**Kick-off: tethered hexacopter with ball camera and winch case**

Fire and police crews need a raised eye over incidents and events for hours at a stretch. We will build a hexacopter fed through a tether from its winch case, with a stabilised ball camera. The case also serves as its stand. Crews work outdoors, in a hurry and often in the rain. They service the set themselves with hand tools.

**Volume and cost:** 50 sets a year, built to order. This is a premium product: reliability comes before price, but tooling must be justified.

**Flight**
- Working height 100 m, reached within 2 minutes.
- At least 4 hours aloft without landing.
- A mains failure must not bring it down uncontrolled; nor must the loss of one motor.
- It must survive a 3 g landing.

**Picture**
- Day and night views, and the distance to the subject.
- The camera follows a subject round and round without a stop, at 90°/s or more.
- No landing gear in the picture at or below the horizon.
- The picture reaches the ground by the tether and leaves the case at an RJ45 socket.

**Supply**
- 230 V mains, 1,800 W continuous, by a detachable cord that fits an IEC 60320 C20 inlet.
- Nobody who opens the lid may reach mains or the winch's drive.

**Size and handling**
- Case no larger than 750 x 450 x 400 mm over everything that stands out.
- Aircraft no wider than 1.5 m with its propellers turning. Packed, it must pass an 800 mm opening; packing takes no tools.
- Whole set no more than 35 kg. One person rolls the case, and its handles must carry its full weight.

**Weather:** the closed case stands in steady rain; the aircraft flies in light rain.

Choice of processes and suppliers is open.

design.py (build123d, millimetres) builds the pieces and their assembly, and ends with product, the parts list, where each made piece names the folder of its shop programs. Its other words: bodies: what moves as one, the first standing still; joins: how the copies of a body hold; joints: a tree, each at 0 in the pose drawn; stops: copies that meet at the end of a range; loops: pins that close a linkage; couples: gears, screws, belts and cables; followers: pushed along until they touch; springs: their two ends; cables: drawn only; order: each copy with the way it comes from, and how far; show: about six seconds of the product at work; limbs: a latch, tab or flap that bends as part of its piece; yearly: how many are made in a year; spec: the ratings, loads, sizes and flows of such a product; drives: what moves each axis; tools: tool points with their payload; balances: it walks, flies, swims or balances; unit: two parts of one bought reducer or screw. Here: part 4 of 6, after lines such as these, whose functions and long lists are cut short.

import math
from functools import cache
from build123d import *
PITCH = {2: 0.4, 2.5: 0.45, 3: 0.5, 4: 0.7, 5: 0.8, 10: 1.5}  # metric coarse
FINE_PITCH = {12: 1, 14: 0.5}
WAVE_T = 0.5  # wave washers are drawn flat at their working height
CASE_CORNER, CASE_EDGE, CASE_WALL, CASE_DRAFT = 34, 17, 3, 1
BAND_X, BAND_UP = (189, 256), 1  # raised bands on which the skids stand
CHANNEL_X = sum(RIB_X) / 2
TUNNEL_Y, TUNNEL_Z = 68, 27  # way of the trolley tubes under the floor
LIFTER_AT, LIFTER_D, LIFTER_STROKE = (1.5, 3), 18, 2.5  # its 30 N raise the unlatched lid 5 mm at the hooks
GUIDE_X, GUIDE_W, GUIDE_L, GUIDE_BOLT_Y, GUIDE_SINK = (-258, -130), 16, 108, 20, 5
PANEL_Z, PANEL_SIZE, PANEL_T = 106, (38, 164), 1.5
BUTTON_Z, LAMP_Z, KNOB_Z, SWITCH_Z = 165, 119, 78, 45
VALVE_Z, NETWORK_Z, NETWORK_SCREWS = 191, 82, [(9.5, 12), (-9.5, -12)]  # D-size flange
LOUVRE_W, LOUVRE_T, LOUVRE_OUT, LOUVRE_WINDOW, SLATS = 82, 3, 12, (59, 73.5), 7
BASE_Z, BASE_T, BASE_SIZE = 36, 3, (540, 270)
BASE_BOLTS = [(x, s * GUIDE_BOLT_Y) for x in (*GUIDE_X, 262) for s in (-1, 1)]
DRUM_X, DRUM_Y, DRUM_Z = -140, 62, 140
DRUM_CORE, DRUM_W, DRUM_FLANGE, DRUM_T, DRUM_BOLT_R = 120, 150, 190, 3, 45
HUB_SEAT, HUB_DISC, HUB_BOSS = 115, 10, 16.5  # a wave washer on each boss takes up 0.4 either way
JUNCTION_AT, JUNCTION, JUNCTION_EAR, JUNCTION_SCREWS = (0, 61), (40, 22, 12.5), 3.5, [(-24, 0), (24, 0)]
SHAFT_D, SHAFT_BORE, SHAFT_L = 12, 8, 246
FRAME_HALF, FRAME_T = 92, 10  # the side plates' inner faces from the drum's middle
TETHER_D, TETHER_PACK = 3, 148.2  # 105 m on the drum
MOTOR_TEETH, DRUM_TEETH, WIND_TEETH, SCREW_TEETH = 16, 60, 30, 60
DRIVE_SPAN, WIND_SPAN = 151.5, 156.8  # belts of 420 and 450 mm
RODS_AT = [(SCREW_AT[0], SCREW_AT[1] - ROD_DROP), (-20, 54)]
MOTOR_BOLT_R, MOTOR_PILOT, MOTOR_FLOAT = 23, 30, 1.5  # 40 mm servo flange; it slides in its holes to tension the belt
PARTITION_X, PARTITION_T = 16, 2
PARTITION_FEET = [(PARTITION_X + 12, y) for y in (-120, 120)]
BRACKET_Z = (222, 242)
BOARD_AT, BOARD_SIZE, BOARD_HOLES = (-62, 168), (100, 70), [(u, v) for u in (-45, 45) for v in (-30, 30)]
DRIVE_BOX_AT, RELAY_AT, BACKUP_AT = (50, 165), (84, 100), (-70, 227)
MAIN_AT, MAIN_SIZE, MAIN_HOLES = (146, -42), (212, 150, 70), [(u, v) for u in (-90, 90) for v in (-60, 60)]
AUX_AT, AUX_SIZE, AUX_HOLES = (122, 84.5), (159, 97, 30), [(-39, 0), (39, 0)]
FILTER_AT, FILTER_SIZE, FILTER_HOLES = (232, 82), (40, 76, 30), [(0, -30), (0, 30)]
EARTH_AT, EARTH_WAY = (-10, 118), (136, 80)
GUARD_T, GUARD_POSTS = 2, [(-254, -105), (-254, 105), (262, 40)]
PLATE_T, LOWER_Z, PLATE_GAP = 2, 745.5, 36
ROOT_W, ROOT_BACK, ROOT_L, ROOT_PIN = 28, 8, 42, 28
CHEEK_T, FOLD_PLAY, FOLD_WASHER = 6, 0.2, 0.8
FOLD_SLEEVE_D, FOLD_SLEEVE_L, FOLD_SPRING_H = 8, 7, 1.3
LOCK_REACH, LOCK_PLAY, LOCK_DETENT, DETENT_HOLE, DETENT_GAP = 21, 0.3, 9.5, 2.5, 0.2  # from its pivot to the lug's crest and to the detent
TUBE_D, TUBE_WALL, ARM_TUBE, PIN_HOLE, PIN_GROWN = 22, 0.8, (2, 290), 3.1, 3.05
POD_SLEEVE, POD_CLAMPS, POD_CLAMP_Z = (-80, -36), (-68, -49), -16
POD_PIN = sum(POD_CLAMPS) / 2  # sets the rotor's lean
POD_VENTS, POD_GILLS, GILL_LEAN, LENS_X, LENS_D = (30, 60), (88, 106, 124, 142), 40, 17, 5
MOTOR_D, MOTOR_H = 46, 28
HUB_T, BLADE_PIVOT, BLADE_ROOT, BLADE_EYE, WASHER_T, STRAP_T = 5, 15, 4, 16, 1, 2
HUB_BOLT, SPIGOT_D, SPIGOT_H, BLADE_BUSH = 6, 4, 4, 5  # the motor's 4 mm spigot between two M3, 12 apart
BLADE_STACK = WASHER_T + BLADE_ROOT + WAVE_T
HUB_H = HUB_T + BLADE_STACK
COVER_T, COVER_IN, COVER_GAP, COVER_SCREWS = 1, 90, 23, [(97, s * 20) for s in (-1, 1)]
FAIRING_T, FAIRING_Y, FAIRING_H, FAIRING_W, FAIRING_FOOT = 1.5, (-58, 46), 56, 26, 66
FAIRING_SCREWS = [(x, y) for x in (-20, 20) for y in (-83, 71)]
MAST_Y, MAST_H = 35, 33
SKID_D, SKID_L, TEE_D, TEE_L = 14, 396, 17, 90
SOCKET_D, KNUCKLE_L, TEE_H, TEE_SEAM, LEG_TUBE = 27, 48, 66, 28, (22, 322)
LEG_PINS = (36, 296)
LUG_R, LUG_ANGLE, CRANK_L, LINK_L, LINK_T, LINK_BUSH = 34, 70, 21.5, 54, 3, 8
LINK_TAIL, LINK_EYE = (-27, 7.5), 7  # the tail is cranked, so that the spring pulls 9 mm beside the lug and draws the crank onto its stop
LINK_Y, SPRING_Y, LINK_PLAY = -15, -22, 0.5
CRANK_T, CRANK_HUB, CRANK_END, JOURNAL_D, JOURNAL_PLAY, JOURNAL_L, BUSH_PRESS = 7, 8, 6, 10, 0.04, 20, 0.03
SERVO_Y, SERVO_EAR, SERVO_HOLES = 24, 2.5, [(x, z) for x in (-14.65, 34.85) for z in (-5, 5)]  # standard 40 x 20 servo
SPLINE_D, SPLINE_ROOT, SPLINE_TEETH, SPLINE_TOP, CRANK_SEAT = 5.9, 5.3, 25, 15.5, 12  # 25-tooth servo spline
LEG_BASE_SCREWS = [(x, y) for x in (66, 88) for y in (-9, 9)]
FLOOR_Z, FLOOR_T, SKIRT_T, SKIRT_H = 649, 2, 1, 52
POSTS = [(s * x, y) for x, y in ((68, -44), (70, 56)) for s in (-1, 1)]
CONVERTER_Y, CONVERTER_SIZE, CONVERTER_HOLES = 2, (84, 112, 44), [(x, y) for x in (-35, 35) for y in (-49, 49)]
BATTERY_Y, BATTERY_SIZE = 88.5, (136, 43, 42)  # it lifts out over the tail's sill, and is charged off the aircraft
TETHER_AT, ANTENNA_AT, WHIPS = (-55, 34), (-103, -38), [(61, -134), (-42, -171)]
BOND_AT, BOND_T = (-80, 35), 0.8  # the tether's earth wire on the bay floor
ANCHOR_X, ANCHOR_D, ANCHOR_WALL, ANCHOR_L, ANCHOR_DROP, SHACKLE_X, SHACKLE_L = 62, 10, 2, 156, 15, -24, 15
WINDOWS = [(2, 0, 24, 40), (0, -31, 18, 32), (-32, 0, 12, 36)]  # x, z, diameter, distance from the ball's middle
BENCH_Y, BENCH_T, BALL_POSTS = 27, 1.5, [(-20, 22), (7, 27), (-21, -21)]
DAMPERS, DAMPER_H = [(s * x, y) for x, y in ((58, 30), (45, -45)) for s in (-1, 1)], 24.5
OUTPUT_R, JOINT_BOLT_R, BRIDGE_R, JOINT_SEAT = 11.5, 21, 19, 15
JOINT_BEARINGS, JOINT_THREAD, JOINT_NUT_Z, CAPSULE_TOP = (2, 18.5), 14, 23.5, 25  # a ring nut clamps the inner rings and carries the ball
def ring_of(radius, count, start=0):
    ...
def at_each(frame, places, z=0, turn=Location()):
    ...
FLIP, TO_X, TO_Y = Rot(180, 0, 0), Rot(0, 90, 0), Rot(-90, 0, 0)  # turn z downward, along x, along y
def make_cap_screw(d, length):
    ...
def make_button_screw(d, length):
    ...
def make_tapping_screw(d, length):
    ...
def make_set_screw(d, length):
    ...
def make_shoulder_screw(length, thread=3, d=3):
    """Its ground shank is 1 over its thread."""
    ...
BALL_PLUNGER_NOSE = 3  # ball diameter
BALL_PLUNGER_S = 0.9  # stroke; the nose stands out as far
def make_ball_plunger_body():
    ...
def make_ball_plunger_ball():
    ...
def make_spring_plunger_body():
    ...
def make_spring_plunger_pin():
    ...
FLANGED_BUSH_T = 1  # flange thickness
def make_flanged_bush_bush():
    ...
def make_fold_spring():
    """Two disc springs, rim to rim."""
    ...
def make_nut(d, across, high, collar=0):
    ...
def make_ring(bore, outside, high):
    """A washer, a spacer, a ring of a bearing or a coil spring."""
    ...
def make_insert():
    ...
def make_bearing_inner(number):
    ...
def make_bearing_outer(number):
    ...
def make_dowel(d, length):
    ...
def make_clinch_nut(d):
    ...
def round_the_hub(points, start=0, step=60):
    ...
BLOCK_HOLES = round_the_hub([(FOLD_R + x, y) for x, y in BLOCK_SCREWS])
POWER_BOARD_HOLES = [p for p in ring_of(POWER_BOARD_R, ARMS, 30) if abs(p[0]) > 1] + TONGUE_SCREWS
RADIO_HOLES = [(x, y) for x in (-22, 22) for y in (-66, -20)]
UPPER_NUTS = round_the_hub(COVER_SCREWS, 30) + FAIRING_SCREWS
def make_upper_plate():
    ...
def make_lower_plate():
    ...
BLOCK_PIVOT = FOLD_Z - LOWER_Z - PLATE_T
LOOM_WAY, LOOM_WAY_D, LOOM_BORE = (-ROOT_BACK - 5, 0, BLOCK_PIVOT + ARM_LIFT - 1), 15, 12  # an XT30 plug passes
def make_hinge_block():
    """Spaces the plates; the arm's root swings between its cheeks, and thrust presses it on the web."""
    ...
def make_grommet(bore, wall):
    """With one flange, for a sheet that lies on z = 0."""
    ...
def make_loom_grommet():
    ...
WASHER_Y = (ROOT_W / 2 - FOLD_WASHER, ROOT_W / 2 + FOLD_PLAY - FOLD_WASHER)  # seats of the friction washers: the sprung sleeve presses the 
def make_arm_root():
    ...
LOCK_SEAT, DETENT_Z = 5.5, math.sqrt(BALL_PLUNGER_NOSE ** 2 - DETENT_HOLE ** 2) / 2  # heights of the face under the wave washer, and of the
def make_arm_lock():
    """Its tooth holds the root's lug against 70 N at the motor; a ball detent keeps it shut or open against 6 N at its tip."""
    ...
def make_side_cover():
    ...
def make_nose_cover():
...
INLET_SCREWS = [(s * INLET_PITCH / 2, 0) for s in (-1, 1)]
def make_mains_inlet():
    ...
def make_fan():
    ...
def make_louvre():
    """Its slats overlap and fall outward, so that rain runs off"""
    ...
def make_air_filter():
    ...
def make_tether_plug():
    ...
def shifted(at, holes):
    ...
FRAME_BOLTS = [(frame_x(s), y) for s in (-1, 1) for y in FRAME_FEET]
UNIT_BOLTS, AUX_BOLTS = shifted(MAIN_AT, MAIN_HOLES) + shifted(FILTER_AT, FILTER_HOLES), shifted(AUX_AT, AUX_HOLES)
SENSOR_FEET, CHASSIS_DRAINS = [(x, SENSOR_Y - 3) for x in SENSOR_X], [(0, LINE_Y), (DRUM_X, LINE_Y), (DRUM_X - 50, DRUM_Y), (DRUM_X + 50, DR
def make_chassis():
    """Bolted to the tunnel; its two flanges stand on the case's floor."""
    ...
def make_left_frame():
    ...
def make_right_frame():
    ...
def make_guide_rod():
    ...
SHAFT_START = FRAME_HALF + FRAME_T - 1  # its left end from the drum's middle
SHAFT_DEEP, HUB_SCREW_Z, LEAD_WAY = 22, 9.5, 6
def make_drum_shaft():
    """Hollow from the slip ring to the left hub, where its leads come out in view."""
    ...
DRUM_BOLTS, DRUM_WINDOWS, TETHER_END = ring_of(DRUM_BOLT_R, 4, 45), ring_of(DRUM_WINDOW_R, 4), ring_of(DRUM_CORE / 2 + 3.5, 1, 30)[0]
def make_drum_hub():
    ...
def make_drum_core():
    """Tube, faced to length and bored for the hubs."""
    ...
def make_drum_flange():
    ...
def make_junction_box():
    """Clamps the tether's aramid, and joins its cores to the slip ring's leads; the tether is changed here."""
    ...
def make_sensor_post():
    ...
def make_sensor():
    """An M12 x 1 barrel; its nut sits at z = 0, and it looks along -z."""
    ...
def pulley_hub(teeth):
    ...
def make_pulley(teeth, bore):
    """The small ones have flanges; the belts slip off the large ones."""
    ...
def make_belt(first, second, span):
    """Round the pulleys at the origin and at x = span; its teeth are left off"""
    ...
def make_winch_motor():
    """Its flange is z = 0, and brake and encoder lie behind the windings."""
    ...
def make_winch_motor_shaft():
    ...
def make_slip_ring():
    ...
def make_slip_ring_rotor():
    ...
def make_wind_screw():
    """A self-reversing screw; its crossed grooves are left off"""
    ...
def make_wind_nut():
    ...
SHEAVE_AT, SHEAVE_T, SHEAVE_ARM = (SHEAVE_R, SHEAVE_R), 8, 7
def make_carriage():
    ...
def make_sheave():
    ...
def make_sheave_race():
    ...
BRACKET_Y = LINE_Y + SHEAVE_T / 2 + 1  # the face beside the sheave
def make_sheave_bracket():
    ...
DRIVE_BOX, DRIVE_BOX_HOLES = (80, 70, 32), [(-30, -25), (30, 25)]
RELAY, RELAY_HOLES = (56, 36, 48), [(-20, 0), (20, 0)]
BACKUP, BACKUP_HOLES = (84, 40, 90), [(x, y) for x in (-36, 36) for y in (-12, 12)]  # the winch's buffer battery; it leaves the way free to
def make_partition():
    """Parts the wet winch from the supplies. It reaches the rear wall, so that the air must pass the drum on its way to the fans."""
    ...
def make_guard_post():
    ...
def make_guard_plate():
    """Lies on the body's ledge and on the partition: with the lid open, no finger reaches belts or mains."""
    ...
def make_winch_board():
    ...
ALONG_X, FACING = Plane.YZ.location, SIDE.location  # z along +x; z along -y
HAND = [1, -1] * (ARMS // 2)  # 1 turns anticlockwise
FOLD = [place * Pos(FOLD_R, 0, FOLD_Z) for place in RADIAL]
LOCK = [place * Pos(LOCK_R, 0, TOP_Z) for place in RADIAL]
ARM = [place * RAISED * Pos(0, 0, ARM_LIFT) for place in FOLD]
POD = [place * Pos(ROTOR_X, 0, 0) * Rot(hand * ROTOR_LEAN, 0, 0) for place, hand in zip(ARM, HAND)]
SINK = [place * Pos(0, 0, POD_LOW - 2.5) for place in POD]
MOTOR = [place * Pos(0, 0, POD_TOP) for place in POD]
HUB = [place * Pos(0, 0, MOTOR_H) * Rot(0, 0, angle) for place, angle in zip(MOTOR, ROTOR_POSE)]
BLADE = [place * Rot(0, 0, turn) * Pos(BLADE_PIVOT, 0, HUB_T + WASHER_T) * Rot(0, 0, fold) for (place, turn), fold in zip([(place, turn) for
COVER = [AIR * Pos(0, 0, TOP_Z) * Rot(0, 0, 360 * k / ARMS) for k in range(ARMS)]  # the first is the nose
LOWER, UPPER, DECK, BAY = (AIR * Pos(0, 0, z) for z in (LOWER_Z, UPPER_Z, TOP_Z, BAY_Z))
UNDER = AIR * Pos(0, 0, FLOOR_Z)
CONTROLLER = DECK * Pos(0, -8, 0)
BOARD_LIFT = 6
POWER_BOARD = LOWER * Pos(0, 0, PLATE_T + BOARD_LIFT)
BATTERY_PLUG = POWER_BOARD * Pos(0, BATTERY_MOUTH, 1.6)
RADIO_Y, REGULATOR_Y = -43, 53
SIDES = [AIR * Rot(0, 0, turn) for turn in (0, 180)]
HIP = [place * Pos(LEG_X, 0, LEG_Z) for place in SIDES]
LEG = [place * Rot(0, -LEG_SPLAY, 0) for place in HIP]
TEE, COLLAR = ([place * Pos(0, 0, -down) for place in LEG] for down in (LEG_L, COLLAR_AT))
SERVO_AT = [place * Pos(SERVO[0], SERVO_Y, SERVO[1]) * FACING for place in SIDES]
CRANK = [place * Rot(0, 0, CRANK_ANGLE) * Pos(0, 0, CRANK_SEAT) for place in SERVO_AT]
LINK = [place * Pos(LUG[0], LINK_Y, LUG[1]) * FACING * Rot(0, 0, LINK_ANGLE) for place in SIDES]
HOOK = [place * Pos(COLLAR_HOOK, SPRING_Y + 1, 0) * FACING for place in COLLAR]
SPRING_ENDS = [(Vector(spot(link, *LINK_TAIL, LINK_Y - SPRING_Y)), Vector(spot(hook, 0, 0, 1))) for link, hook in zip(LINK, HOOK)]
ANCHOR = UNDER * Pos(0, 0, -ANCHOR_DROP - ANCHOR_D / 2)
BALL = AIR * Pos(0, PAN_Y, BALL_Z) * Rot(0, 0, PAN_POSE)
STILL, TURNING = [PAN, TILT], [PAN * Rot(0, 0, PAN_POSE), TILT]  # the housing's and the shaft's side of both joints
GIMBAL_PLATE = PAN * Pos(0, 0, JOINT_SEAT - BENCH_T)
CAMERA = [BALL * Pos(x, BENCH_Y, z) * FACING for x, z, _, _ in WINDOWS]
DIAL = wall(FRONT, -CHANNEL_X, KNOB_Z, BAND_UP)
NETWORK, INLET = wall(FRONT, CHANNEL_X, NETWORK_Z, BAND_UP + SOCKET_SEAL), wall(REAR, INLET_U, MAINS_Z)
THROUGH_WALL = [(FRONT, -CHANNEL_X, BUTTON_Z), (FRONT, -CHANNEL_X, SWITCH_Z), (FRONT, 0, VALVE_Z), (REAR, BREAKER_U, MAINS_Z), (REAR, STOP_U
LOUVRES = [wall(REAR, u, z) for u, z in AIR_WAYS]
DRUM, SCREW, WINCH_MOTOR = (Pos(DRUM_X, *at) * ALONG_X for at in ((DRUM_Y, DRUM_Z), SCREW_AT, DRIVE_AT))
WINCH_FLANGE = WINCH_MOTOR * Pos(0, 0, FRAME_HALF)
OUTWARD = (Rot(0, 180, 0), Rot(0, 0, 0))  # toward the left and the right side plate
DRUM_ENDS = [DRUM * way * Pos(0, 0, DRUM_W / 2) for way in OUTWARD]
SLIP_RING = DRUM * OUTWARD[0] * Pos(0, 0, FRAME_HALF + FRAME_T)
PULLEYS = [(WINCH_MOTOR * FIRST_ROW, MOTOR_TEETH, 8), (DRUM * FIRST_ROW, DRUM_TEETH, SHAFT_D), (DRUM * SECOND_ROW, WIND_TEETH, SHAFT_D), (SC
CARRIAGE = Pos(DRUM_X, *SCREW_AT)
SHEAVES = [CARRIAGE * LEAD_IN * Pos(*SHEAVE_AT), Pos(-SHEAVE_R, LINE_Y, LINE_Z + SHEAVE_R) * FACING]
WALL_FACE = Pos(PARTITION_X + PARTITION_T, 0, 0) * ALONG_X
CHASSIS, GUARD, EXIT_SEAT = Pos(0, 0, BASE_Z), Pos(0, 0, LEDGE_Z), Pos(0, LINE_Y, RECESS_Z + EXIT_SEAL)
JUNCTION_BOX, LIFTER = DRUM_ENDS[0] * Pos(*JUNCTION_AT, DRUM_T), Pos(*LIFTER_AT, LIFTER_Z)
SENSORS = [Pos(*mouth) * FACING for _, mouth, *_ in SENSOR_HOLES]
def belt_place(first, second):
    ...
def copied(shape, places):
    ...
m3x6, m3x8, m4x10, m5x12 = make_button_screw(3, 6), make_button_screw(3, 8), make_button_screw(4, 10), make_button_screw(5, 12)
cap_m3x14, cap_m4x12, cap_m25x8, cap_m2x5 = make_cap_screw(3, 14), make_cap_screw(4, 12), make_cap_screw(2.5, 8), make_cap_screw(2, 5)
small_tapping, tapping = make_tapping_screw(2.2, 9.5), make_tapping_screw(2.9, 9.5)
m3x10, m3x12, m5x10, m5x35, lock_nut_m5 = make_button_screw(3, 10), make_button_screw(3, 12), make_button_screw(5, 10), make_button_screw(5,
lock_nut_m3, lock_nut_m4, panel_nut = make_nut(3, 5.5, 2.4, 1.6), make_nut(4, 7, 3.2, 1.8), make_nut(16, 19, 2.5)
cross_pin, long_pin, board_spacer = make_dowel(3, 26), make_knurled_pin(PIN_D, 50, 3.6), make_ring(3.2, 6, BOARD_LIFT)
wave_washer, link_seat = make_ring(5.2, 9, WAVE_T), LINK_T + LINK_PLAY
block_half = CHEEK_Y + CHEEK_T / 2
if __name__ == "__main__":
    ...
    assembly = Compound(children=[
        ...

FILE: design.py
        *copied(panel_nut, [wall(*place, -CASE_WALL) * FLIP for place in THROUGH_WALL]),  # Panel nut
        wall(FRONT, -CHANNEL_X, LAMP_Z, BAND_UP - 1) * make_lamp(),  # Lamp-1
        DIAL * make_dial_body(),  # Dial body-1
        DIAL * make_dial_shaft(),  # Dial shaft-1
        DIAL * Pos(0, 0, PANEL_T) * make_nut(7, 10, 2),  # Dial nut-1
        DIAL * Pos(0, 0, 3) * make_knob(),  # Tension knob-1
        NETWORK * make_network_socket(),  # Network socket-1
        NETWORK * Pos(0, 0, -1) * make_socket_gasket(),  # Socket gasket-1
        INLET * make_mains_inlet(),  # Mains inlet-1
        *copied(m3x12, at_each(NETWORK, NETWORK_SCREWS, 2) + at_each(INLET, INLET_SCREWS, 3)),  # Socket screw
        *copied(make_fan(), [place * Pos(0, 0, -CASE_WALL) for place in LOUVRES[:2]]),  # Fan
        *copied(make_air_filter(), [place * Pos(0, 0, -CASE_WALL) for place in LOUVRES[2:]]),  # Air filter
        *copied(make_louvre(), LOUVRES),  # Louvre
        *copied(make_tapping_screw(4.8, 16), [p for place in LOUVRES for p in at_each(place, FAN_SCREWS, LOUVRE_T)]),  # Fan screw
        # winch and supply
        CHASSIS * make_chassis(),  # Chassis-1

        *copied(make_clinch_nut(5), at_each(CHASSIS, BASE_BOLTS, BASE_T) + at_each(CHASSIS, [*PARTITION_FEET, EARTH_AT], 0, FLIP) + at_each(BAY, [ANTENNA_AT])),  # Clinch nut
        *copied(make_clinch_nut(3), at_each(WALL_FACE * Pos(*BOARD_AT), BOARD_HOLES, -PARTITION_T, FLIP) + at_each(LOWER, POWER_BOARD_HOLES, 0, FLIP) + at_each(UPPER, UPPER_NUTS, 0, FLIP)
                + at_each(BAY, NOSE_SCREWS + TAIL_SCREWS, SKIRT_T) + at_each(BAY, FLOOR_NUTS) + at_each(UNDER, [BOND_AT], 0, FLIP)),  # Sheet nut
        *copied(make_guard_post(), at_each(CHASSIS, GUARD_POSTS, BASE_T)),  # Guard post
        GUARD * make_guard_plate(),  # Guard plate-1
        *copied(m4x10, at_each(CHASSIS, GUARD_POSTS, 0, FLIP) + at_each(GUARD, GUARD_POSTS, GUARD_T)),  # Guard screw
        *copied(make_ring(5.3, 12, BASE_Z - TUNNEL_Z - CASE_WALL), at_each(Pos(), BASE_BOLTS, TUNNEL_Z + CASE_WALL)),  # Chassis spacer
        *copied(m5x35, at_each(Pos(), BASE_BOLTS[:4], TUNNEL_Z - GUIDE_H + GUIDE_SINK, FLIP)),  # Guide bolt
        *copied(make_button_screw(5, 16), at_each(Pos(), BASE_BOLTS[4:], TUNNEL_Z, FLIP)),  # Chassis bolt
        Pos(DRUM_X - FRAME_HALF, 0, 0) * make_left_frame(),  # Left frame-1
        Pos(DRUM_X + FRAME_HALF, 0, 0) * make_right_frame(),  # Right frame-1
        *copied(m5x12, at_each(CHASSIS, FRAME_BOLTS, 0, FLIP)),  # Frame bolt
        *copied(make_guide_rod(), [Pos(DRUM_X - FRAME_HALF, *at) * TO_X for at in RODS_AT]),  # Guide rod
        *copied(make_cap_screw(5, 20), [Pos(DRUM_X, *at) * ALONG_X * way * Pos(0, 0, FRAME_HALF + FRAME_T) for way in OUTWARD for at in RODS_AT]),  # Rod screw
        *copied(make_bearing_outer(6001), [DRUM * way * Pos(0, 0, FRAME_HALF) for way in OUTWARD]),  # Drum bearing outer
        *copied(make_bearing_inner(6001), [DRUM * way * Pos(0, 0, FRAME_HALF) for way in OUTWARD]),  # Drum bearing inner
        *copied(make_bearing_outer(6800), [SCREW * way * Pos(0, 0, FRAME_HALF) for way in OUTWARD]),  # Screw bearing outer
        *copied(make_bearing_inner(6800), [SCREW * way * Pos(0, 0, FRAME_HALF) for way in OUTWARD]),  # Screw bearing inner
        DRUM * Pos(0, 0, -SHAFT_START) * make_drum_shaft(),  # Drum shaft-1
        DRUM * Pos(0, 0, -DRUM_W / 2) * make_drum_core(),  # Drum core-1
        DRUM_ENDS[0] * Pos(0, SHAFT_BORE / 2 + 0.1, HUB_SCREW_Z) * TO_Y * make_ring(4.4, LEAD_WAY + 0.08, 10.5),  # Shaft grommet-1
        DRUM_ENDS[0] * Pos(*TETHER_END) * make_grommet(3.4, DRUM_T),  # Core grommet-1
        JUNCTION_BOX * make_junction_box(),  # Junction box-1
        *copied(m3x6, at_each(JUNCTION_BOX, JUNCTION_SCREWS, JUNCTION_EAR)),  # Junction screw
        *copied(make_ring(12.2, 17, WAVE_T), [place * Pos(0, 0, HUB_BOSS) for place in DRUM_ENDS]),  # Drum wave washer
        *copied(make_drum_hub(), DRUM_ENDS),  # Drum hub
        *copied(make_drum_flange(), DRUM_ENDS),  # Drum flange
        *copied(cap_m4x12, [p for place in DRUM_ENDS for p in at_each(place, DRUM_BOLTS, DRUM_T)]),  # Flange screw
        *copied(make_set_screw(5, 8), [place * Pos(SHAFT_D / 2 + 8, 0, HUB_SCREW_Z) * TO_X for place in DRUM_ENDS]),  # Hub set screw
        DRUM * Pos(0, 0, -DRUM_W / 2) * make_ring(DRUM_CORE, TETHER_PACK, DRUM_W),  # Wound tether-1
        SLIP_RING * make_slip_ring(),  # Slip ring-1
        SLIP_RING * make_slip_ring_rotor(),  # Slip ring rotor-1
        *copied(m4x10, at_each(SLIP_RING, ring_of(22, 3, 90), 3)),  # Slip ring screw
        WINCH_FLANGE * make_winch_motor(),  # Winch motor-1
        WINCH_FLANGE * make_winch_motor_shaft(),  # Winch motor shaft-1
        *copied(make_ring(4.3, 12, 1), at_each(WINCH_FLANGE, ring_of(MOTOR_BOLT_R, 4, 45), FRAME_T)),  # Winch motor washer
        *copied(make_cap_screw(4, 16), at_each(WINCH_FLANGE, ring_of(MOTOR_BOLT_R, 4, 45), FRAME_T + 1)),  # Winch motor screw
        PULLEYS[0][0] * make_pulley(*PULLEYS[0][1:]),  # Motor pulley-1
        PULLEYS[1][0] * make_pulley(*PULLEYS[1][1:]),  # Drum pulley-1
        PULLEYS[2][0] * make_pulley(*PULLEYS[2][1:]),  # Wind pulley-1
        PULLEYS[3][0] * make_pulley(*PULLEYS[3][1:]),  # Screw pulley-1
        *copied(make_set_screw(4, 6), [place * Pos(bore / 2 + 6, 0, 3.6) * TO_X for place, _, bore in PULLEYS]),  # Pulley set screw
        belt_place(*PULLEYS[:2]) * make_belt(MOTOR_TEETH, DRUM_TEETH, DRIVE_SPAN),  # Drive belt-1
        belt_place(*PULLEYS[2:]) * make_belt(WIND_TEETH, SCREW_TEETH, WIND_SPAN),  # Wind belt-1
        SCREW * make_wind_screw(),  # Wind screw-1
        SCREW * Pos(0, 0, -15) * make_wind_nut(),  # Wind nut-1
        CARRIAGE * make_carriage(),  # Carriage-1
        *copied(make_sheave(), SHEAVES),  # Sheave
        *copied(make_sheave_race(), SHEAVES),  # Sheave race
        *copied(make_cap_screw(5, 25), [place * Pos(0, 0, SHEAVE_T / 2) for place in SHEAVES]),  # Sheave screw
        *copied(lock_nut_m5, [place * FLIP * Pos(0, 0, SHEAVE_T / 2 + 1 + arm) for place, arm in zip(SHEAVES, (SHEAVE_ARM, 10))]),  # Sheave nut
        Pos() * make_sheave_bracket(),  # Sheave bracket-1
        *copied(tapping, at_each(WALL_FACE, [(BRACKET_Y + 5, z) for z in BRACKET_Z])),  # Bracket screw
        LIFTER * make_spring_plunger_body(),  # Lid lifter-1
        LIFTER * Pos(0, 0, -LIFTER_STROKE) * make_spring_plunger_pin(),  # Lifter pin-1
        Pos() * make_sensor_post(),  # Sensor post-1
        *copied(make_tapping_screw(4.8, 13), at_each(CHASSIS, SENSOR_FEET, 0, FLIP)),  # Sensor post screw
        SENSORS[0] * make_sensor(),  # End sensor-1
        SENSORS[1] * make_sensor(),  # Heat sensor-1
        *copied(make_nut(12, 17, 4), [place * Rot(0, 0, 30) for place in SENSORS]),  # Sensor nut
        Pos() * make_partition(),  # Partition-1
        WALL_FACE * Pos(*EARTH_WAY, -PARTITION_T) * make_grommet(3.4, PARTITION_T),  # Partition grommet-1
        *copied(m5x10, at_each(CHASSIS, PARTITION_FEET, BASE_T + PARTITION_T)),  # Partition screw
        CHASSIS * Pos(*EARTH_AT, BASE_T) * make_ring(5.3, 10, 1),  # Earth tag-1
        CHASSIS * Pos(*EARTH_AT, BASE_T + 1) * m5x10,  # Earth screw-1
        WALL_FACE * Pos(*BOARD_AT, BOARD_LIFT) * make_winch_board(),  # Winch board-1
        *copied(board_spacer, at_each(WALL_FACE * Pos(*BOARD_AT), BOARD_HOLES) + at_each(LOWER, POWER_BOARD_HOLES, PLATE_T)),  # Board spacer
        *copied(m3x12, at_each(WALL_FACE * Pos(*BOARD_AT), BOARD_HOLES, BOARD_LIFT + 1.6) + at_each(POWER_BOARD, POWER_BOARD_HOLES, 1.6)),  # Board screw
        WALL_FACE * Pos(*DRIVE_BOX_AT) * make_unit(DRIVE_BOX, 2, DRIVE_BOX_HOLES, 4, 9),  # Winch drive-1
        WALL_FACE * Pos(*RELAY_AT) * make_unit(RELAY, 2, RELAY_HOLES, 4, 9),  # Contactor-1
        WALL_FACE * Pos(*BACKUP_AT) * make_unit(BACKUP, 2, BACKUP_HOLES, 4, 9),  # Buffer battery-1
        CHASSIS * Pos(*MAIN_AT, BASE_T) * make_unit(MAIN_SIZE, 3, MAIN_HOLES, 4, 9),  # Tether supply-1
        CHASSIS * Pos(*AUX_AT, BASE_T) * make_unit(AUX_SIZE, 2, AUX_HOLES, 3, 4),  # Winch supply-1
        *copied(m3x6, at_each(CHASSIS, AUX_BOLTS, 0, FLIP)),  # Supply screw
        CHASSIS * Pos(*FILTER_AT, BASE_T) * make_unit(FILTER_SIZE, 3, FILTER_HOLES, 4, 9),  # Mains filter-1
        *copied(m4x10, at_each(CHASSIS, UNIT_BOLTS, 0, FLIP) + at_each(WALL_FACE, shifted(DRIVE_BOX_AT, DRIVE_BOX_HOLES) + shifted(RELAY_AT, RELAY_HOLES) + shifted(BACKUP_AT, BACKUP_HOLES), -PARTITION_T, FLIP)),  # Unit screw
        # centre frame
        LOWER * make_lower_plate(),  # Lower plate-1
        UPPER * make_upper_plate(),  # Upper plate-1
        *copied(make_hinge_block(), [place * Pos(0, 0, -BLOCK_PIVOT) for place in FOLD]),  # Hinge block
        *copied(make_loom_grommet(), [place * Pos(0, 0, -BLOCK_PIVOT) * Pos(*LOOM_WAY) * TO_X for place in FOLD]),  # Loom grommet
        *copied(m3x8, at_each(LOWER, BLOCK_HOLES, 0, FLIP) + at_each(DECK, BLOCK_HOLES)),  # Block screw
        *copied(make_ring(4.1, FOLD_SLEEVE_D - 0.04, FOLD_SLEEVE_L), [place * FACING * Pos(0, 0, ROOT_W / 2) for place in FOLD]),  # Fold sleeve
        *copied(make_fold_spring(), [place * FACING * Pos(0, 0, ROOT_W / 2 + FOLD_SLEEVE_L) for place in FOLD]),  # Fold spring
        *copied(make_cap_screw(4, 50), [place * FACING * Pos(0, 0, ROOT_W / 2 + FOLD_SLEEVE_L + FOLD_SPRING_H) for place in FOLD]),  # Fold bolt
        *copied(lock_nut_m4, [place * TO_Y * Pos(0, 0, block_half) for place in FOLD]),  # Fold nut
        *copied(make_arm_lock(), LOCK),  # Arm lock
        *copied(make_ball_plunger_body(), [place * Pos(LOCK_DETENT, 0, DETENT_GAP) * FLIP for place in LOCK]),  # Lock plunger
        *copied(make_ball_plunger_ball(), [place * Pos(LOCK_DETENT, 0, DETENT_Z + BALL_PLUNGER_S - BALL_PLUNGER_NOSE / 2) * FLIP for place in LOCK]),  # Detent ball
        *copied(wave_washer, [place * Pos(0, 0, LOCK_SEAT) for place in LOCK]),  # Lock washer
        *copied(make_shoulder_screw(6, 8, 4), [place * Pos(0, 0, LOCK_SEAT + WAVE_T) for place in LOCK]),  # Lock screw
        *copied(lock_nut_m4, [place * Pos(0, 0, -PLATE_T) * FLIP for place in LOCK]),  # Lock nut
        *copied(make_nose_cover(), COVER[::3]),  # Nose cover
        *copied(make_side_cover(), COVER[1:3] + COVER[4:]),  # Side cover
        *copied(m3x6, at_each(DECK, round_the_hub(COVER_SCREWS, 30), COVER_T)),  # Cover screw
        DECK * make_fairing(),  # Fairing-1
        *copied(m3x6, at_each(DECK, FAIRING_SCREWS, FAIRING_T)),  # Fairing screw
        DECK * Pos(0, MAST_Y, FAIRING_H + FAIRING_T) * make_mast(),  # Mast-1
        DECK * Pos(0, MAST_Y, FAIRING_H) * FLIP * m3x6,  # Mast screw-1
        DECK * Pos(0, MAST_Y, FAIRING_H + FAIRING_T + MAST_H) * make_receiver(),  # Satellite receiver-1
        CONTROLLER * make_controller_pad(),  # Controller pad-1
        CONTROLLER * Pos(0, 0, PAD_T) * make_flight_controller(),  # Flight controller-1
        POWER_BOARD * make_power_board(),  # Power board-1
        BATTERY_PLUG * make_battery_socket(),  # Battery socket-1
        BATTERY_PLUG * make_battery_plug(),  # Battery plug-1
        LOWER * Pos(0, RADIO_Y, 0) * FLIP * make_unit((56, 58, 24), 3, [(x, y - RADIO_Y) for x, y in RADIO_HOLES], 3),  # Radio-1
        *copied(m3x6, at_each(LOWER, RADIO_HOLES, PLATE_T)),  # Radio screw
        LOWER * Pos(0, REGULATOR_Y, 0) * FLIP * make_unit((56, 26, 14)),  # Servo regulator-1
        # arms
        *copied(make_arm_root(), FOLD),  # Arm root
        *copied(make_ring(4.3, 9, FOLD_WASHER), [place * way * Pos(0, 0, seat) for place in FOLD for way, seat in zip((FACING, TO_Y), WASHER_Y)]),  # Fold washer
        *copied(make_arm_tube(), [place * Pos(ARM_TUBE[0], 0, 0) * TO_X for place in ARM[::2]]),  # Arm tube
        *copied(make_right_arm_tube(), [place * Pos(ARM_TUBE[0], 0, 0) * TO_X for place in ARM[1::2]]),  # Right arm tube
        *copied(cross_pin, [place * Pos(ROOT_PIN, -13, 0) * TO_Y for place in ARM]),  # Root pin
        *copied(make_motor_pod(), POD),  # Motor pod
        *copied(cross_pin, [place * Pos(POD_PIN, -13, 0) * TO_Y for place in POD]),  # Pod pin
        *copied(make_motor_seat(), [place * Pos(0, 0, -SEAT_H) for place in MOTOR]),  # Motor seat
        *copied(cap_m3x14, [place * Pos(x, -4.5, POD_CLAMP_Z) * FACING for place in POD for x in POD_CLAMPS]),  # Pod screw
        *copied(lock_nut_m3, [place * Pos(x, 4.5, POD_CLAMP_Z) * TO_Y for place in POD for x in POD_CLAMPS]),  # Pod nut
        *copied(make_heat_sink(), SINK),  # Heat sink
        *copied(make_dowel(LENS_D - 0.1, 4), [place * Pos(LENS_X, 0, -0.8) for place in SINK]),  # Arm lens
        *copied(make_speed_controller(), [place * Pos(0, 0, 3.5) for place in SINK]),  # Speed controller
        *copied(small_tapping, [p for place in SINK for p in at_each(place, SINK_SCREWS, 0, FLIP)]),  # Sink screw
        *copied(make_motor_stator(), MOTOR),  # Motor stator
        *copied(m3x8, [p for place in MOTOR for p in at_each(place, MOTOR_SCREWS, -SEAT_H, FLIP)]),  # Motor screw
        *copied(make_motor_bell(), [place * Pos(0, 0, -MOTOR_H) for place in HUB]),  # Motor bell
        *copied(make_prop_hub(), HUB),  # Prop hub
        *copied(make_prop_strap(), [place * Pos(0, 0, HUB_H) for place in HUB]),  # Prop strap
        *copied(make_button_screw(3, 16), [p for place in HUB for p in at_each(place, HUB_BOLTS, HUB_H + STRAP_T)]),  # Hub screw
        *copied(m3x12, [p for place in HUB for p in at_each(place, BLADE_PIVOTS, HUB_H + STRAP_T)]),  # Blade screw
        *copied(make_ring(3.05, BLADE_BUSH, BLADE_STACK), [place * Pos(0, 0, -WASHER_T) for place in BLADE]),  # Blade bush
        *copied(make_ring(5.3, 10, WASHER_T), [place * Pos(0, 0, -WASHER_T) for place in BLADE]),  # Blade washer
        *copied(wave_washer, [place * Pos(0, 0, BLADE_ROOT) for place in BLADE]),  # Blade wave washer
        *copied(make_left_blade(), [place for k, place in enumerate(BLADE) if HAND[k // 2] > 0]),  # Left blade
        *copied(make_right_blade(), [place for k, place in enumerate(BLADE) if HAND[k // 2] < 0]),  # Right blade
        # legs
        *copied(make_leg_base(), HIP),  # Leg base
        *copied(tapping, [p for place in SIDES for p in at_each(place, LEG_BASE_SCREWS, LOWER_Z + PLATE_T)]),  # Leg base screw
        *copied(make_cap_screw(5, 40), [place * FACING * Pos(0, 0, FORK_HALF) for place in HIP]),  # Leg bolt
        *copied(lock_nut_m5, [place * TO_Y * Pos(0, 0, FORK_HALF) for place in HIP]),  # Leg nut
        *copied(make_leg_knuckle(), LEG),  # Leg knuckle
        *copied(make_leg_tube(), [place * Pos(0, 0, -LEG_TUBE[1]) for place in LEG]),  # Leg tube
        *copied(cross_pin, [place * Pos(0, -13, -z) * TO_Y for place in LEG for z in LEG_PINS]),  # Leg pin
        *copied(make_skid_tee(), TEE),  # Skid tee
        *copied(make_skid(), [place * Pos(0, -SKID_L / 2, 0) * TO_Y for place in TEE]),  # Skid
        *copied(make_skid_buffer(), [place * way * Pos(0, 0, SKID_L / 2) for place in TEE for way in (FACING, TO_Y)]),  # Skid buffer
        *copied(make_spring_collar(), COLLAR),  # Spring collar
        *copied(cap_m3x14, [place * Pos(COLLAR_EAR, -4.5, 0) * FACING for place in COLLAR]),  # Collar screw
        *copied(lock_nut_m3, [place * Pos(COLLAR_EAR, 4.5, 0) * TO_Y for place in COLLAR]),  # Collar nut
        *copied(make_insert(), HOOK),  # Brass insert
        *copied(make_servo_case(), SERVO_AT),  # Leg servo
        *copied(make_servo_spline(), [place * Pos(0, 0, -CRANK_SEAT) for place in CRANK]),  # Servo spline
        *copied(make_servo_crank(), CRANK),  # Servo crank
        *copied(make_flanged_bush_bush(), [place * Pos(0, 0, JOURNAL_L / 2) * way * Pos(0, 0, JOURNAL_L / 2 - FLANGED_BUSH_T) for place in CRANK for way in OUTWARD]),  # Crank bush
        *copied(m3x8, [place * Pos(0, 0, HORN_SEAT) for place in CRANK]),  # Spline screw
        *copied(tapping, [p for place in SERVO_AT for p in at_each(place, SERVO_HOLES, 0, FLIP)]),  # Servo screw
        *copied(make_leg_link(), LINK),  # Leg link
        *copied(make_ring(5.1, LINK_BUSH - 0.04, link_seat), [place * Pos(x, 0, 0) for place in LINK for x in (0, LINK_L)]),  # Link bush
        *copied(m5x10, [place * Pos(LINK_L, 0, link_seat) for place in LINK]),  # Crank screw
        *copied(m5x35, [place * Pos(0, 0, link_seat) for place in LINK]),  # Lug bolt
        *copied(lock_nut_m5, [place * LUG_NUT for place in LEG]),  # Lug nut
        *copied(make_shoulder_screw(link_seat), [place * Pos(0, 0, link_seat) for place in HOOK]),  # Link pin
        *copied(make_shoulder_screw(6), [place * Pos(*LINK_TAIL, LINK_T + 6) for place in LINK]),  # Spring pin
        *copied(make_leg_spring((SPRING_ENDS[0][1] - SPRING_ENDS[0][0]).length), [Plane(a, x_dir=b - a, z_dir=(0, 1, 0)).location for a, b in SPRING_ENDS]),  # Leg spring
        # bay
        UNDER * make_bay_floor(),  # Bay floor-1
        *copied(make_bay_post(), at_each(BAY, POSTS)),  # Bay post
        *copied(m4x10, at_each(LOWER, POSTS, PLATE_T) + at_each(UNDER, POSTS, 0, FLIP)),  # Post screw
        BAY * make_nose_skirt(),  # Nose skirt-1
        BAY * make_tail_skirt(),  # Tail skirt-1
        *copied(m3x6, at_each(UNDER, NOSE_SCREWS + TAIL_SCREWS, 0, FLIP)),  # Skirt screw
        BAY * Pos(0, CONVERTER_Y, 0) * make_air_converter(),  # Air converter-1
        *copied(m3x8, at_each(UNDER * Pos(0, CONVERTER_Y, 0), CONVERTER_HOLES, 0, FLIP)),  # Converter screw
        BAY * Pos(0, BATTERY_Y, 0) * make_unit(BATTERY_SIZE, 5),  # Battery-1
        BAY * Pos(0, BATTERY_Y, 0) * make_battery_strap(),  # Battery strap-1
        UNDER * Pos(*TETHER_AT) * FLIP * make_panel_part([(9.5, 0), (9.5, 2), (8, 2), (8, 6), (0, 6)], 16),  # Tether socket-1
        UNDER * Pos(*TETHER_AT, -6) * make_tether_plug(),  # Tether plug-1
        BAY * Pos(*TETHER_AT) * panel_nut,  # Socket nut-1
        BAY * Pos(*BOND_AT) * make_ring(3.2, 10, BOND_T),  # Bond tag-1
        BAY * Pos(*BOND_AT, BOND_T) * m3x6,  # Bond screw-1
        ANCHOR * Pos(-ANCHOR_L / 2, 0, 0) * ALONG_X * make_anchor_bar(),  # Anchor bar-1
        *copied(make_ring(3.2, 6, ANCHOR_DROP), [ANCHOR * Pos(s * ANCHOR_X, 0, ANCHOR_D / 2) for s in (-1, 1)]),  # Anchor spacer
        *copied(make_cap_screw(3, 30), [ANCHOR * Pos(s * ANCHOR_X, 0, -ANCHOR_D / 2) * FLIP for s in (-1, 1)]),  # Anchor screw
        *copied(make_dowel(3, 16), [ANCHOR * Pos(x, -8, 0) * TO_Y for x in SHACKLE_PINS]),  # Anchor pin
        ANCHOR * Pos(SHACKLE_X, 0, 0) * make_shackle(),  # Shackle-1
        UNDER * Pos(*ANTENNA_AT) * make_antenna(),  # Rod antenna-1
        *copied(make_whip(), at_each(UNDER, WHIPS)),  # Video antenna
        # gimbal
        *copied(make_damper(), at_each(BAY, DAMPERS_AT)),  # Damper
        *copied(m3x6, at_each(UNDER, DAMPERS_AT, 0, FLIP) + at_each(GIMBAL_PLATE, DAMPERS, BENCH_T)),  # Damper screw
        GIMBAL_PLATE * make_gimbal_plate(),  # Gimbal plate-1
        GIMBAL_PLATE * Pos(*GIMBAL_BOX_AT, BENCH_T) * make_unit(GIMBAL_BOX),  # Gimbal controller-1
        *copied(make_joint_housing(), STILL),  # Joint housing
        *copied(make_joint_cap(), STILL),  # Joint cap
        *copied(cap_m25x8, [p for place in STILL for p in at_each(place, JOINT_BOLTS, JOINT_SEAT - BENCH_T, FLIP)]),  # Joint screw
        *copied(make_ring(1.7, 2.6, 4), [place * Pos(*JOINT_LEAD, 18) for place in STILL]),  # Lead grommet
        *copied(make_gimbal_stator(), STILL),  # Gimbal stator
        *copied(make_bearing_outer(6802), [place * Pos(0, 0, z) for place in STILL for z in JOINT_BEARINGS]),  # Joint bearing outer
        *copied(make_bearing_inner(6802), [place * Pos(0, 0, z) for place in TURNING for z in JOINT_BEARINGS]),  # Joint bearing inner
        *copied(make_joint_shaft(), TURNING),  # Joint shaft
        *copied(cap_m25x8, [p for place in TURNING for p in at_each(place, OUTPUT_BOLTS, -8, FLIP)]),  # Output screw
        *copied(make_gimbal_rotor(), TURNING),  # Gimbal rotor
        *copied(make_ring(20, 23.7, WAVE_T), [place * Pos(0, 0, JOINT_NUT_Z) for place in STILL]),  # Joint wave washer
        *copied(make_joint_nut(), [place * Pos(0, 0, JOINT_NUT_Z) for place in TURNING]),  # Joint nut
        *copied(make_encoder_ring(), TURNING),  # Encoder ring
        *copied(make_capsule_body(), TURNING),  # Capsule body
        *copied(make_capsule_stub(), STILL),  # Capsule stub
        *copied(make_encoder_bridge(), STILL),  # Encoder bridge
        *copied(make_encoder_reader(), STILL),  # Encoder reader
        *copied(cap_m2x5, [p for place in STILL for p in at_each(place, BRIDGE_BOLTS, 24)]),  # Bridge screw
        BALL * make_yoke(),  # Yoke-1
        BALL * Pos(YOKE_OUT, 0, 0) * TO_X * make_yoke_cap(),  # Yoke cap-1
        BALL * make_camera_bench(),  # Camera bench-1

        BALL * Pos(*BALL_BOARD_AT) * TO_Y * make_ball_board(),  # Ball board-1
        CAMERA[0] * make_camera(0),  # Day camera-1
        CAMERA[1] * make_camera(1),  # Thermal camera-1
        CAMERA[2] * make_camera(2),  # Rangefinder-1
        *copied(cap_m2x5, [p for place in CAMERA for p in at_each(place, [(-6, 0), (6, 0)], -BENCH_T, FLIP)]),  # Camera screw
        BALL * Pos(*IMU_AT) * TO_Y * make_unit((20, 14, 5), 1),  # Inertial sensor-1
        BALL * make_ball_front(),  # Ball front-1
        BALL * make_ball_back(),  # Ball back-1
        *copied(small_tapping, at_each(BALL * FACING, BALL_POSTS, -BENCH_Y - BENCH_T - 2, FLIP)),  # Ball screw
        CAMERA[0] * Pos(0, 0, BENCH_Y + WINDOWS[0][3] - 1.5) * make_window(0),  # Day window-1
        CAMERA[1] * Pos(0, 0, BENCH_Y + WINDOWS[1][3] - 1.5) * make_window(1),  # Thermal window-1
        CAMERA[2] * Pos(0, 0, BENCH_Y + WINDOWS[2][3] - 1.5) * make_window(2),  # Laser window-1
    ])


# ================================================================ product
def made(name, material, finish, **more):
    return {name: {"folder": name.lower().replace(" ", "_"), "material": material, "finish": finish, **more}}


def bought(name, what, finish=None, grams=None, material=None, **more):
    given = {"finish": finish, "grams": grams, "material": material}
    return {name: {"bought": what, **{key: value for key, value in given.items() if value}, **more}}


def standard(what, *names, finish=None):
    return {name: bought(name, what, finish)[name] for name in names}


def thread(d, start, end, male=False, pitch=None):
    return {"male": male, "d": d, "pitch": pitch or PITCH[d], "from": list(start), "to": list(end)}


def taps(d, places, z0, z1):
    return [thread(d, (x, y, z0), (x, y, z1)) for x, y in places]


def shoulder(length, tip=3, d=3):
    return dict(what=f"pivot screw M{d} x {tip} with a ground shank {d + 1} x {length}", finish="black steel", grams={3: 1.5, 4: 3.4}[d], material="steel", threads=[thread(d, (0, 0, -length), (0, 0, -length - tip), True)])


def wave(name, size, newtons, grams):
    return bought(name, f"light wave washer {size}, free 1.1, {newtons} N at {WAVE_T}", "stainless steel", grams, "stainless spring steel 301")


def knurled(name, d, length, grams):
    return bought(name, f"knurled pin {d} x {length}, stainless, knurl {d + 0.25} at one end", "stainless steel", grams, "stainless steel 304")


def grommet(name, what, grams):
    return bought(name, f"rubber grommet {what}", "black rubber", grams, "rubber EPDM")


def named(name, first, last=None):
    """Copies first to last of a piece; with one number, all up to it."""
    return [f"{name}-{n}" for n in (range(first, last + 1) if last else range(1, first + 1))]


def share(k, **counts):
    """The copies that belong to the k-th arm, leg or joint: so many of each piece."""
    return [copy for name, count in counts.items() for copy in named(name.replace("_", " "), k * count + 1, (k + 1) * count)]


def one(*names):
    return [f"{name}-1" for name in names]


def nth(k, *names):
    return [f"{name}-{k + 1}" for name in names]


def arm_tube(k):
    return f"{'Arm' if HAND[k] > 0 else 'Right arm'} tube-{k // 2 + 1}"


def blade(n):
    return f"{'Left' if HAND[n // 2] > 0 else 'Right'} blade-{n // 4 * 2 + n % 2 + 1}"


ALU, SHEET, HARD, NYLON = "aluminium 6061-T6", "aluminium 5052-H32", "aluminium 7075-T6", "PA12"
BLACK, RED, WHITE, CASE_BLACK, ANODISED, MATT = "black plastic", "#e23a2a plastic", "white plastic", "#2b2b30 plastic", "black anodised", "#2a2b2e paint"
BARREL = [thread(16, (0, 0, 0), (0, 0, -12), True, 1)]
OUTRUNNER = "brushless outrunner motor 4114, 400 KV, 500 W"
SERVO_UNIT = "hobby servo standard 65 g, digital, 270 deg, 3.2 N m, steel spline, lead at the far end"
TORQUE_MOTOR = "frameless torque motor 32 x 5, bore 15, 0.06 N m"
CAPSULE = "capsule slip ring 8.5 mm, 12 ways, 1 A"
WINCH_SERVO = "brushless servo motor 24 V 100 W, 0.32 N m, 40 mm flange, with encoder and spring-applied brake with hand release"
DRUM_RING = "slip ring 32 mm, 4 ways, 10 A 600 V"
WINDER = "self-reversing lead screw 12.6 x 6, stroke 142, with follower nut"
GUIDE_PULLEY = "V-groove pulley 35 x 8 on a ball bearing, bore 5"
DIAL_UNIT = "rotary encoder with 10 detents, M7 bush, 6 mm shaft"
CONNECTOR = "circular connector 16 mm, 3 poles, 600 V 10 A"
BATTERY_PAIR = "XT90 anti-spark connector pair for boards, right-angle, 90 A"
LIFTER_UNIT = "spring plunger M10 x 22, pin, slot, steel, 20 to 35 N"
DETENT = "ball plunger M5 x 12, slot, steel, 6 to 12 N"

pieces = {
    **made("Case body", "PP", CASE_BLACK), **made("Case lid", "PP", CASE_BLACK), **made("Latch", NYLON, CASE_BLACK),
    **made("Latch spring", "stainless steel 304", "stainless steel"),
    **made("Right handle arm", NYLON, CASE_BLACK), **made("Left handle arm", NYLON, CASE_BLACK), **made("Handle grip", NYLON, RED),
    **made("Wheel", "acetal (POM)", RED), **made("Tyre", "rubber NR", "black rubber"), **made("Wheel axle", "stainless steel 303", "stainless steel"), **made("Louvre", NYLON, CASE_BLACK),
    **made("Trolley grip", NYLON, RED), **made("Trolley tube", ALU, "aluminium"), **made("Trolley stop", NYLON, BLACK), **made("Trolley guide", "acetal (POM)", BLACK),
    **made("Trolley catch", "stainless steel 304", "stainless steel"), **made("Exit guide", "acetal (POM)", BLACK), **made("Name plate", SHEET, MATT), **made("Control panel", SHEET, MATT),
    **made("Chassis", "galvanised steel DX51D", "zinc steel"), **made("Partition", "galvanised steel DX51D", "zinc steel"),
    **made("Left frame", ALU, "aluminium"), **made("Right frame", ALU, "aluminium"),
    **made("Guide rod", "stainless steel 303", "stainless steel"), **made("Drum shaft", "stainless steel 303", "stainless steel"),
    **made("Drum core", ALU, "aluminium"), **made("Drum hub", ALU, "aluminium"), **made("Drum flange", SHEET, "aluminium"),
    **made("Carriage", NYLON, BLACK), **made("Sheave bracket", NYLON, BLACK), **made("Winch board", "FR4", "green"),
    **made("Guard plate", SHEET, "aluminium"), **made("Guard post", ALU, "aluminium"), **made("Sensor post", NYLON, BLACK),
    **made("Lower plate", ALU, ANODISED), **made("Upper plate", ALU, ANODISED), **made("Hinge block", ALU, ANODISED), **made("Arm lock", NYLON, RED),
    **made("Nose cover", SHEET, MATT), **made("Side cover", SHEET, MATT), **made("Fairing", SHEET, MATT), **made("Mast", HARD, ANODISED),
    **made("Controller pad", "foam", "black foam"), **made("Power board", "FR4", "black"),
    **made("Arm root", NYLON, BLACK), **made("Arm tube", HARD, ANODISED), **made("Right arm tube", HARD, ANODISED),
    **made("Motor pod", NYLON, BLACK), **made("Motor seat", ALU, "aluminium"), **made("Heat sink", ALU, "aluminium"),
    **made("Prop hub", ALU, ANODISED), **made("Prop strap", HARD, ANODISED), **made("Left blade", "PA6-GF30", BLACK), **made("Right blade", "PA6-GF30", BLACK),
    **made("Leg base", NYLON, BLACK), **made("Leg knuckle", NYLON, RED), **made("Leg tube", HARD, ANODISED), **made("Skid tee", NYLON, BLACK), **made("Skid", HARD, ANODISED),
    **made("Skid buffer", "rubber EPDM", "black rubber"), **made("Spring collar", NYLON, BLACK), **made("Leg link", HARD, "aluminium"), **made("Servo crank", HARD, ANODISED),
    **made("Bay floor", SHEET, "aluminium"), **made("Bay post", ALU, ANODISED), **made("Nose skirt", SHEET, MATT), **made("Tail skirt", SHEET, MATT), **made("Anchor bar", HARD, ANODISED),
    **made("Gimbal plate", SHEET, "aluminium"), **made("Joint housing", ALU, "aluminium"), **made("Joint cap", ALU, "aluminium"), **made("Joint shaft", ALU, "aluminium"),
    **made("Encoder bridge", NYLON, BLACK), **made("Yoke", NYLON, WHITE), **made("Yoke cap", NYLON, WHITE), **made("Camera bench", SHEET, "aluminium"),
    **made("Ball front", NYLON, WHITE), **made("Ball back", NYLON, WHITE),

    # Machine screws without a lock nut go in with thread locker, which is not listed
    **standard("ISO7380 M3x6", "Cover screw", "Fairing screw", "Mast screw", "Radio screw", "Damper screw", "Skirt screw", "Bond screw", "Supply screw", "Junction screw"),
    **standard("ISO7380 M3x8", "Block screw", "Converter screw", "Motor screw", "Spline screw"), **standard("ISO7380 M3x10", "Panel screw", finish="stainless steel"),
    **standard("ISO7380 M3x12", "Board screw", "Blade screw"), **standard("ISO7380 M3x10", "Exit screw"), **standard("ISO7380 M3x12", "Socket screw", finish="stainless steel"), **standard("ISO7380 M3x16", "Hub screw"),
    **standard("ISO7380 M4x10", "Slip ring screw", "Unit screw", "Post screw", "Guard screw"), **standard("ISO7380 M5x10", "Partition screw", "Earth screw", "Crank screw"),
    **standard("ISO7380 M5x12", "Frame bolt"), **standard("ISO7380 M5x16", "Chassis bolt"), **standard("ISO7380 M5x35", "Guide bolt", "Lug bolt"),
    **standard("ISO4762 M2x5", "Bridge screw", "Camera screw"), **standard("ISO4762 M2.5x8", "Joint screw", "Output screw"), **standard("ISO4762 M3x14", "Pod screw", "Collar screw"),
    **standard("ISO4762 M3x30", "Anchor screw"), **standard("ISO4762 M4x12", "Flange screw"), **standard("ISO4762 M4x16", "Winch motor screw"), **standard("ISO4762 M5x40", "Leg bolt"),
    **standard("ISO4762 M4x50", "Fold bolt"), **standard("ISO4762 M5x20", "Rod screw"), **standard("ISO4762 M5x25", "Sheave screw"),
    **standard("ISO4026 M4x6", "Pulley set screw"), **standard("ISO4026 M5x8", "Hub set screw"),
    **standard("TAPPING 2.2x6.5", "Name plate screw", finish="black steel"), **standard("TAPPING 2.2x9.5", "Sink screw", "Ball screw"), **standard("TAPPING 4.8x16", "Fan screw"),
    **standard("TAPPING 2.9x9.5", "Bracket screw", "Leg base screw", "Servo screw"), **standard("TAPPING 4.8x13", "Sensor post screw"),
    **standard("ISO10511 M3", "Pod nut", "Collar nut", "Wall nut"), **standard("ISO10511 M4", "Fold nut", "Lock nut"), **standard("ISO7040 M5", "Sheave nut", "Leg nut", "Lug nut"),
    **standard("ISO2338 3x26", "Root pin", "Pod pin", "Leg pin"), **standard("ISO2338 3x16", "Anchor pin"),
    **knurled("Handle pin", 4, 24, 2.4), **knurled("Hinge pin", 4, 50, 5), **knurled("Latch pin", 4, 50, 5),
    **standard("CLINCH M5", "Clinch nut"), **standard("CLINCH M3", "Sheet nut"), **standard("INSERT M3x4", "Brass insert"), **standard("NYLON M5", "Blade washer"), **standard("NYLON M4", "Fold washer", finish=BLACK),
    **bought("Winch motor washer", "large washer M4, 4.3 x 12 x 1, ISO 7093", "zinc steel", 0.8, "steel"), **bought("Link bush", "steel spacer bush 5.1 x 8 x 3.5", "steel", 0.8, "steel"),
    **bought("Crank bush", "flanged plain bush 10 x 12 x 7, flange 18, plastic", "dark grey plastic", 0.56, "filled pa6 with solid lubricant"),
    **wave("Lock washer", "5.2 x 9, 0.2 strip", 40, 0.1), **wave("Blade wave washer", "5.2 x 9, 0.15 strip", 20, 0.1), **wave("Drum wave washer", "12.2 x 17, 0.2 strip", 30, 0.2),
    **bought("Blade bush", "ground steel spacer bush 3.05 x 5 x 5.5", "steel", 0.5, "steel"), **bought("Fold sleeve", "steel spacer bush 4.1 x 8 x 7", "black steel", 2, "steel"),
    **bought("Fold spring", "pair of disc springs 10 x 4.2 x 0.6 in series, free 1.7, 540 N at 1.3", "black steel", 0.6, "spring steel"),
    **bought("Lock plunger", DETENT, "blackened steel", 1.4, "mild steel", threads=[thread(5, (0, 0, -12), (0, 0, 0), True)]), **bought("Detent ball", DETENT, "steel", 0.11, "hardened steel"),
    **bought("Arm lens", "light pipe 5 x 4, frosted", "white plastic", 0.1, "PC"),
    **standard("BEARING 6001", "Drum bearing outer", "Drum bearing inner"), **standard("BEARING 6800", "Screw bearing outer", "Screw bearing inner"),
    **standard("BEARING 6802", "Joint bearing outer", "Joint bearing inner"),
    **bought("Lock screw", **shoulder(6, 8, 4)), **bought("Spring pin", **shoulder(6)), **bought("Link pin", **shoulder(LINK_T + LINK_PLAY)),
    **bought("Catch pin", "self-clinching pin 5 x 14, flush head, hardened stainless", "stainless steel", 2.1, "stainless steel 420"), **standard("TAPPING 2.9x9.5", "Catch screw"),
    **grommet("Loom grommet", f"with one flange for a {LOOM_WAY_D} mm hole, bore {LOOM_BORE}", 0.6), **grommet("Core grommet", "with one flange for a 6 mm hole, bore 3.4, 3 mm panel", 0.1),
    **grommet("Shaft grommet", "sleeve for a 6 mm hole, bore 4.4", 0.2), **grommet("Lead grommet", "sleeve for a 2.5 mm hole, bore 1.7", 0.1),
    **grommet("Partition grommet", "with one flange for a 6 mm hole, bore 3.4, 2 mm panel", 0.1), **grommet("Tether wiper", "cap for a 20 mm tube, with a lip for a 3 mm cable", 2),
    **bought("Exit seal", "flat rubber washer 20 x 34 x 1", "black rubber", 0.7, "rubber EPDM"),
    **bought("Lid lifter", LIFTER_UNIT, "blackened steel", 8.41, "mild steel", threads=[thread(10, (0, 0, -22), (0, 0, 0), True)]), **bought("Lifter pin", LIFTER_UNIT, "steel", 0.786, "hardened steel"),
    **bought("Air filter", "fan filter 80 x 80 x 8, frame with washable mat", BLACK, 24, "ABS"),
    **bought("Junction box", "junction box 40 x 22, 3 poles, 600 V 10 A, with a cord grip for 150 N", "grey plastic", 16),
    **{name: bought(name, what, "nickel", 25, threads=[thread(12, (0, 0, -21), (0, 0, 16), True, FINE_PITCH[12])])[name] for name, what in
       (("End sensor", "optical contrast sensor M12, 24 V, NPN"), ("Heat sensor", "infrared thermometer M12, 24 V, output 0 to 5 V"))},
    **bought("Sensor nut", "thin panel nut M12x1, hexagon 17, 4 thick, brass", "nickel", 4.6, "brass", threads=[thread(12, (0, 0, 0), (0, 0, 4), pitch=FINE_PITCH[12])]),
    **bought("Socket gasket", "flat rubber gasket for a D-size flange, 1 thick", "black rubber", 0.4, "rubber EPDM"),
    **bought("Board spacer", "aluminium round spacer M3 x 6, plain, outside 6", "aluminium", 0.3), **bought("Anchor spacer", "aluminium round spacer M3 x 15, plain, outside 6", ANODISED, 0.8),
    **bought("Chassis spacer", "aluminium round spacer M5 x 6, plain, outside 12", "aluminium", 1.5), **bought("Earth tag", "ring terminal M5, 2.5 mm2", "tin", 0.5, "copper"),
    **bought("Bond tag", "ring terminal M3, 0.5 mm2", "tin", 0.4, "copper"),
    **{name: bought(name, "thin panel nut M16x1, hexagon 19, 2.5 thick, brass", "nickel", 2.4, "brass", threads=[thread(16, (0, 0, 0), (0, 0, 2.5), pitch=1)])[name] for name in ("Panel nut", "Socket nut")},
    **bought("Dial nut", "thin panel nut M7x0.75, hexagon 10, 2 thick, brass", "nickel", 0.8, "brass", threads=[thread(7, (0, 0, 0), (0, 0, 2), pitch=0.75)]),

    **bought("Lid gasket", "EPDM rubber seal profile 7.6 x 7.3, hollow, 1.9 m", "black rubber", 55, "rubber EPDM"),
    **bought("Start button", "push button 16 mm, 24 V, IP65", "stainless steel", 14, threads=BARREL),
    **bought("Main switch", "key switch 16 mm, 250 V 3 A", "chrome", 22, threads=BARREL),
    **bought("Vent valve", "pressure relief valve M16 for cases", CASE_BLACK, 9, threads=BARREL),
    **bought("Breaker", "thermal circuit breaker 250 V 16 A, 16 mm bush", BLACK, 30, threads=BARREL),
    **bought("Stop button", "emergency stop button 16 mm, two break contacts", RED, 28, threads=BARREL),
    **bought("Lamp", "LED lamp 5 mm, 20 mA", "#4a1410 plastic", 0.3),
    **bought("Dial body", DIAL_UNIT, "zinc", 7, threads=[thread(7, (0, 0, 0), (0, 0, 7), True, 0.75)]), **bought("Dial shaft", DIAL_UNIT, "aluminium", 1),
    **bought("Tension knob", "control knob 21 x 15, push-on, for a knurled 6 mm shaft", BLACK, 4, "ABS"),
    **bought("Network socket", "RJ45 panel socket, D-size flange", "nickel", 28), **bought("Mains inlet", "IEC 60320 C20 inlet 250 V 16 A, with IP54 seals", BLACK, 22),
    **bought("Fan", "axial fan 80 x 80 x 25, 24 V 3 W, 64 m3/h", BLACK, 85, "PBT-GF30"),
    **bought("Wound tether", "tether cable 3 mm, 105 m, aramid 1500 N, two copper power wires and an earth wire", "#e6dc96 plastic", 1680, "copper"),
    **bought("Slip ring", DRUM_RING, BLACK, 110), **bought("Slip ring rotor", DRUM_RING, "brass", 40, "brass"),
    **bought("Winch motor", WINCH_SERVO, ANODISED, 776, threads=taps(4, ring_of(MOTOR_BOLT_R, 4, 45), 0, -10)), **bought("Winch motor shaft", WINCH_SERVO, "steel", 24),
    **{name: bought(name, f"timing pulley HTD 3M, {teeth} teeth, 9 mm belt, bore {bore}", "aluminium", grams, "aluminium 6061", threads=[thread(4, (bore / 2, 0, 3.6), (pulley_hub(teeth), 0, 3.6))])[name]
       for name, (_, teeth, bore), grams in zip(("Motor pulley", "Drum pulley", "Wind pulley", "Screw pulley"), PULLEYS, (8, 97, 30, 99))},
    **bought("Drive belt", "timing belt round-tooth 3 mm, 9 wide, endless, 420 long, 140 teeth", "black rubber", 8, "rubber", flexible=True),
    **bought("Wind belt", "timing belt round-tooth 3 mm, 9 wide, endless, 450 long, 150 teeth", "black rubber", 9, "rubber", flexible=True),
    **bought("Wind screw", WINDER, "steel", 210), **bought("Wind nut", WINDER, "bronze", 48),
    **bought("Sheave", GUIDE_PULLEY, WHITE, 9), **bought("Sheave race", GUIDE_PULLEY, "steel", 2),
    **bought("Winch drive", "servo drive 24 V 15 A, torque mode, with brake resistor", ANODISED, 260, threads=taps(4, DRIVE_BOX_HOLES, 0, 9)),
    **bought("Contactor", "contactor 3 poles 250 V 20 A, coil 24 V", "grey plastic", 170, threads=taps(4, RELAY_HOLES, 0, 9)),
    **bought("Buffer battery", "buffer battery 24 V 1.5 Ah, 10 A, lithium iron phosphate, with charger, to lie across the output of a 24 V supply", BLACK, 500, threads=taps(4, BACKUP_HOLES, 0, 9)),
    **bought("Tether supply", "enclosed AC-DC converter 230 V to 400 V, 1800 W, 2500 W peak, isolated, with insulation monitor, crowbar, data coupler and fan", "aluminium", 4000, threads=taps(4, MAIN_HOLES, 0, 9)),
    **bought("Winch supply", "enclosed power supply 24 V 150 W, 6.5 A, 159 x 97 x 30, with input fuse", "aluminium", 480, threads=taps(3, AUX_HOLES, 0, 4)),
    **bought("Mains filter", "mains filter 250 V 16 A", "tin", 210, threads=taps(4, FILTER_HOLES, 0, 9)),

    **bought("Satellite receiver", "GNSS receiver with compass, 5 V", "#55534f plastic", 32), **bought("Flight controller", "flight controller with gyros and barometer, 5 V", "dark grey plastic", 45),
    **bought("Radio", "radio and video modem 18 to 36 V, 8 W", ANODISED, 95, threads=taps(3, [(x, y - RADIO_Y) for x, y in RADIO_HOLES], 0, 6)),
    **bought("Servo regulator", "step-down regulator 18 to 36 V in, 7.4 V 10 A out", BLACK, 34),
    **bought("Speed controller", "brushless speed controller 6S 40 A, round", BLACK, 24),
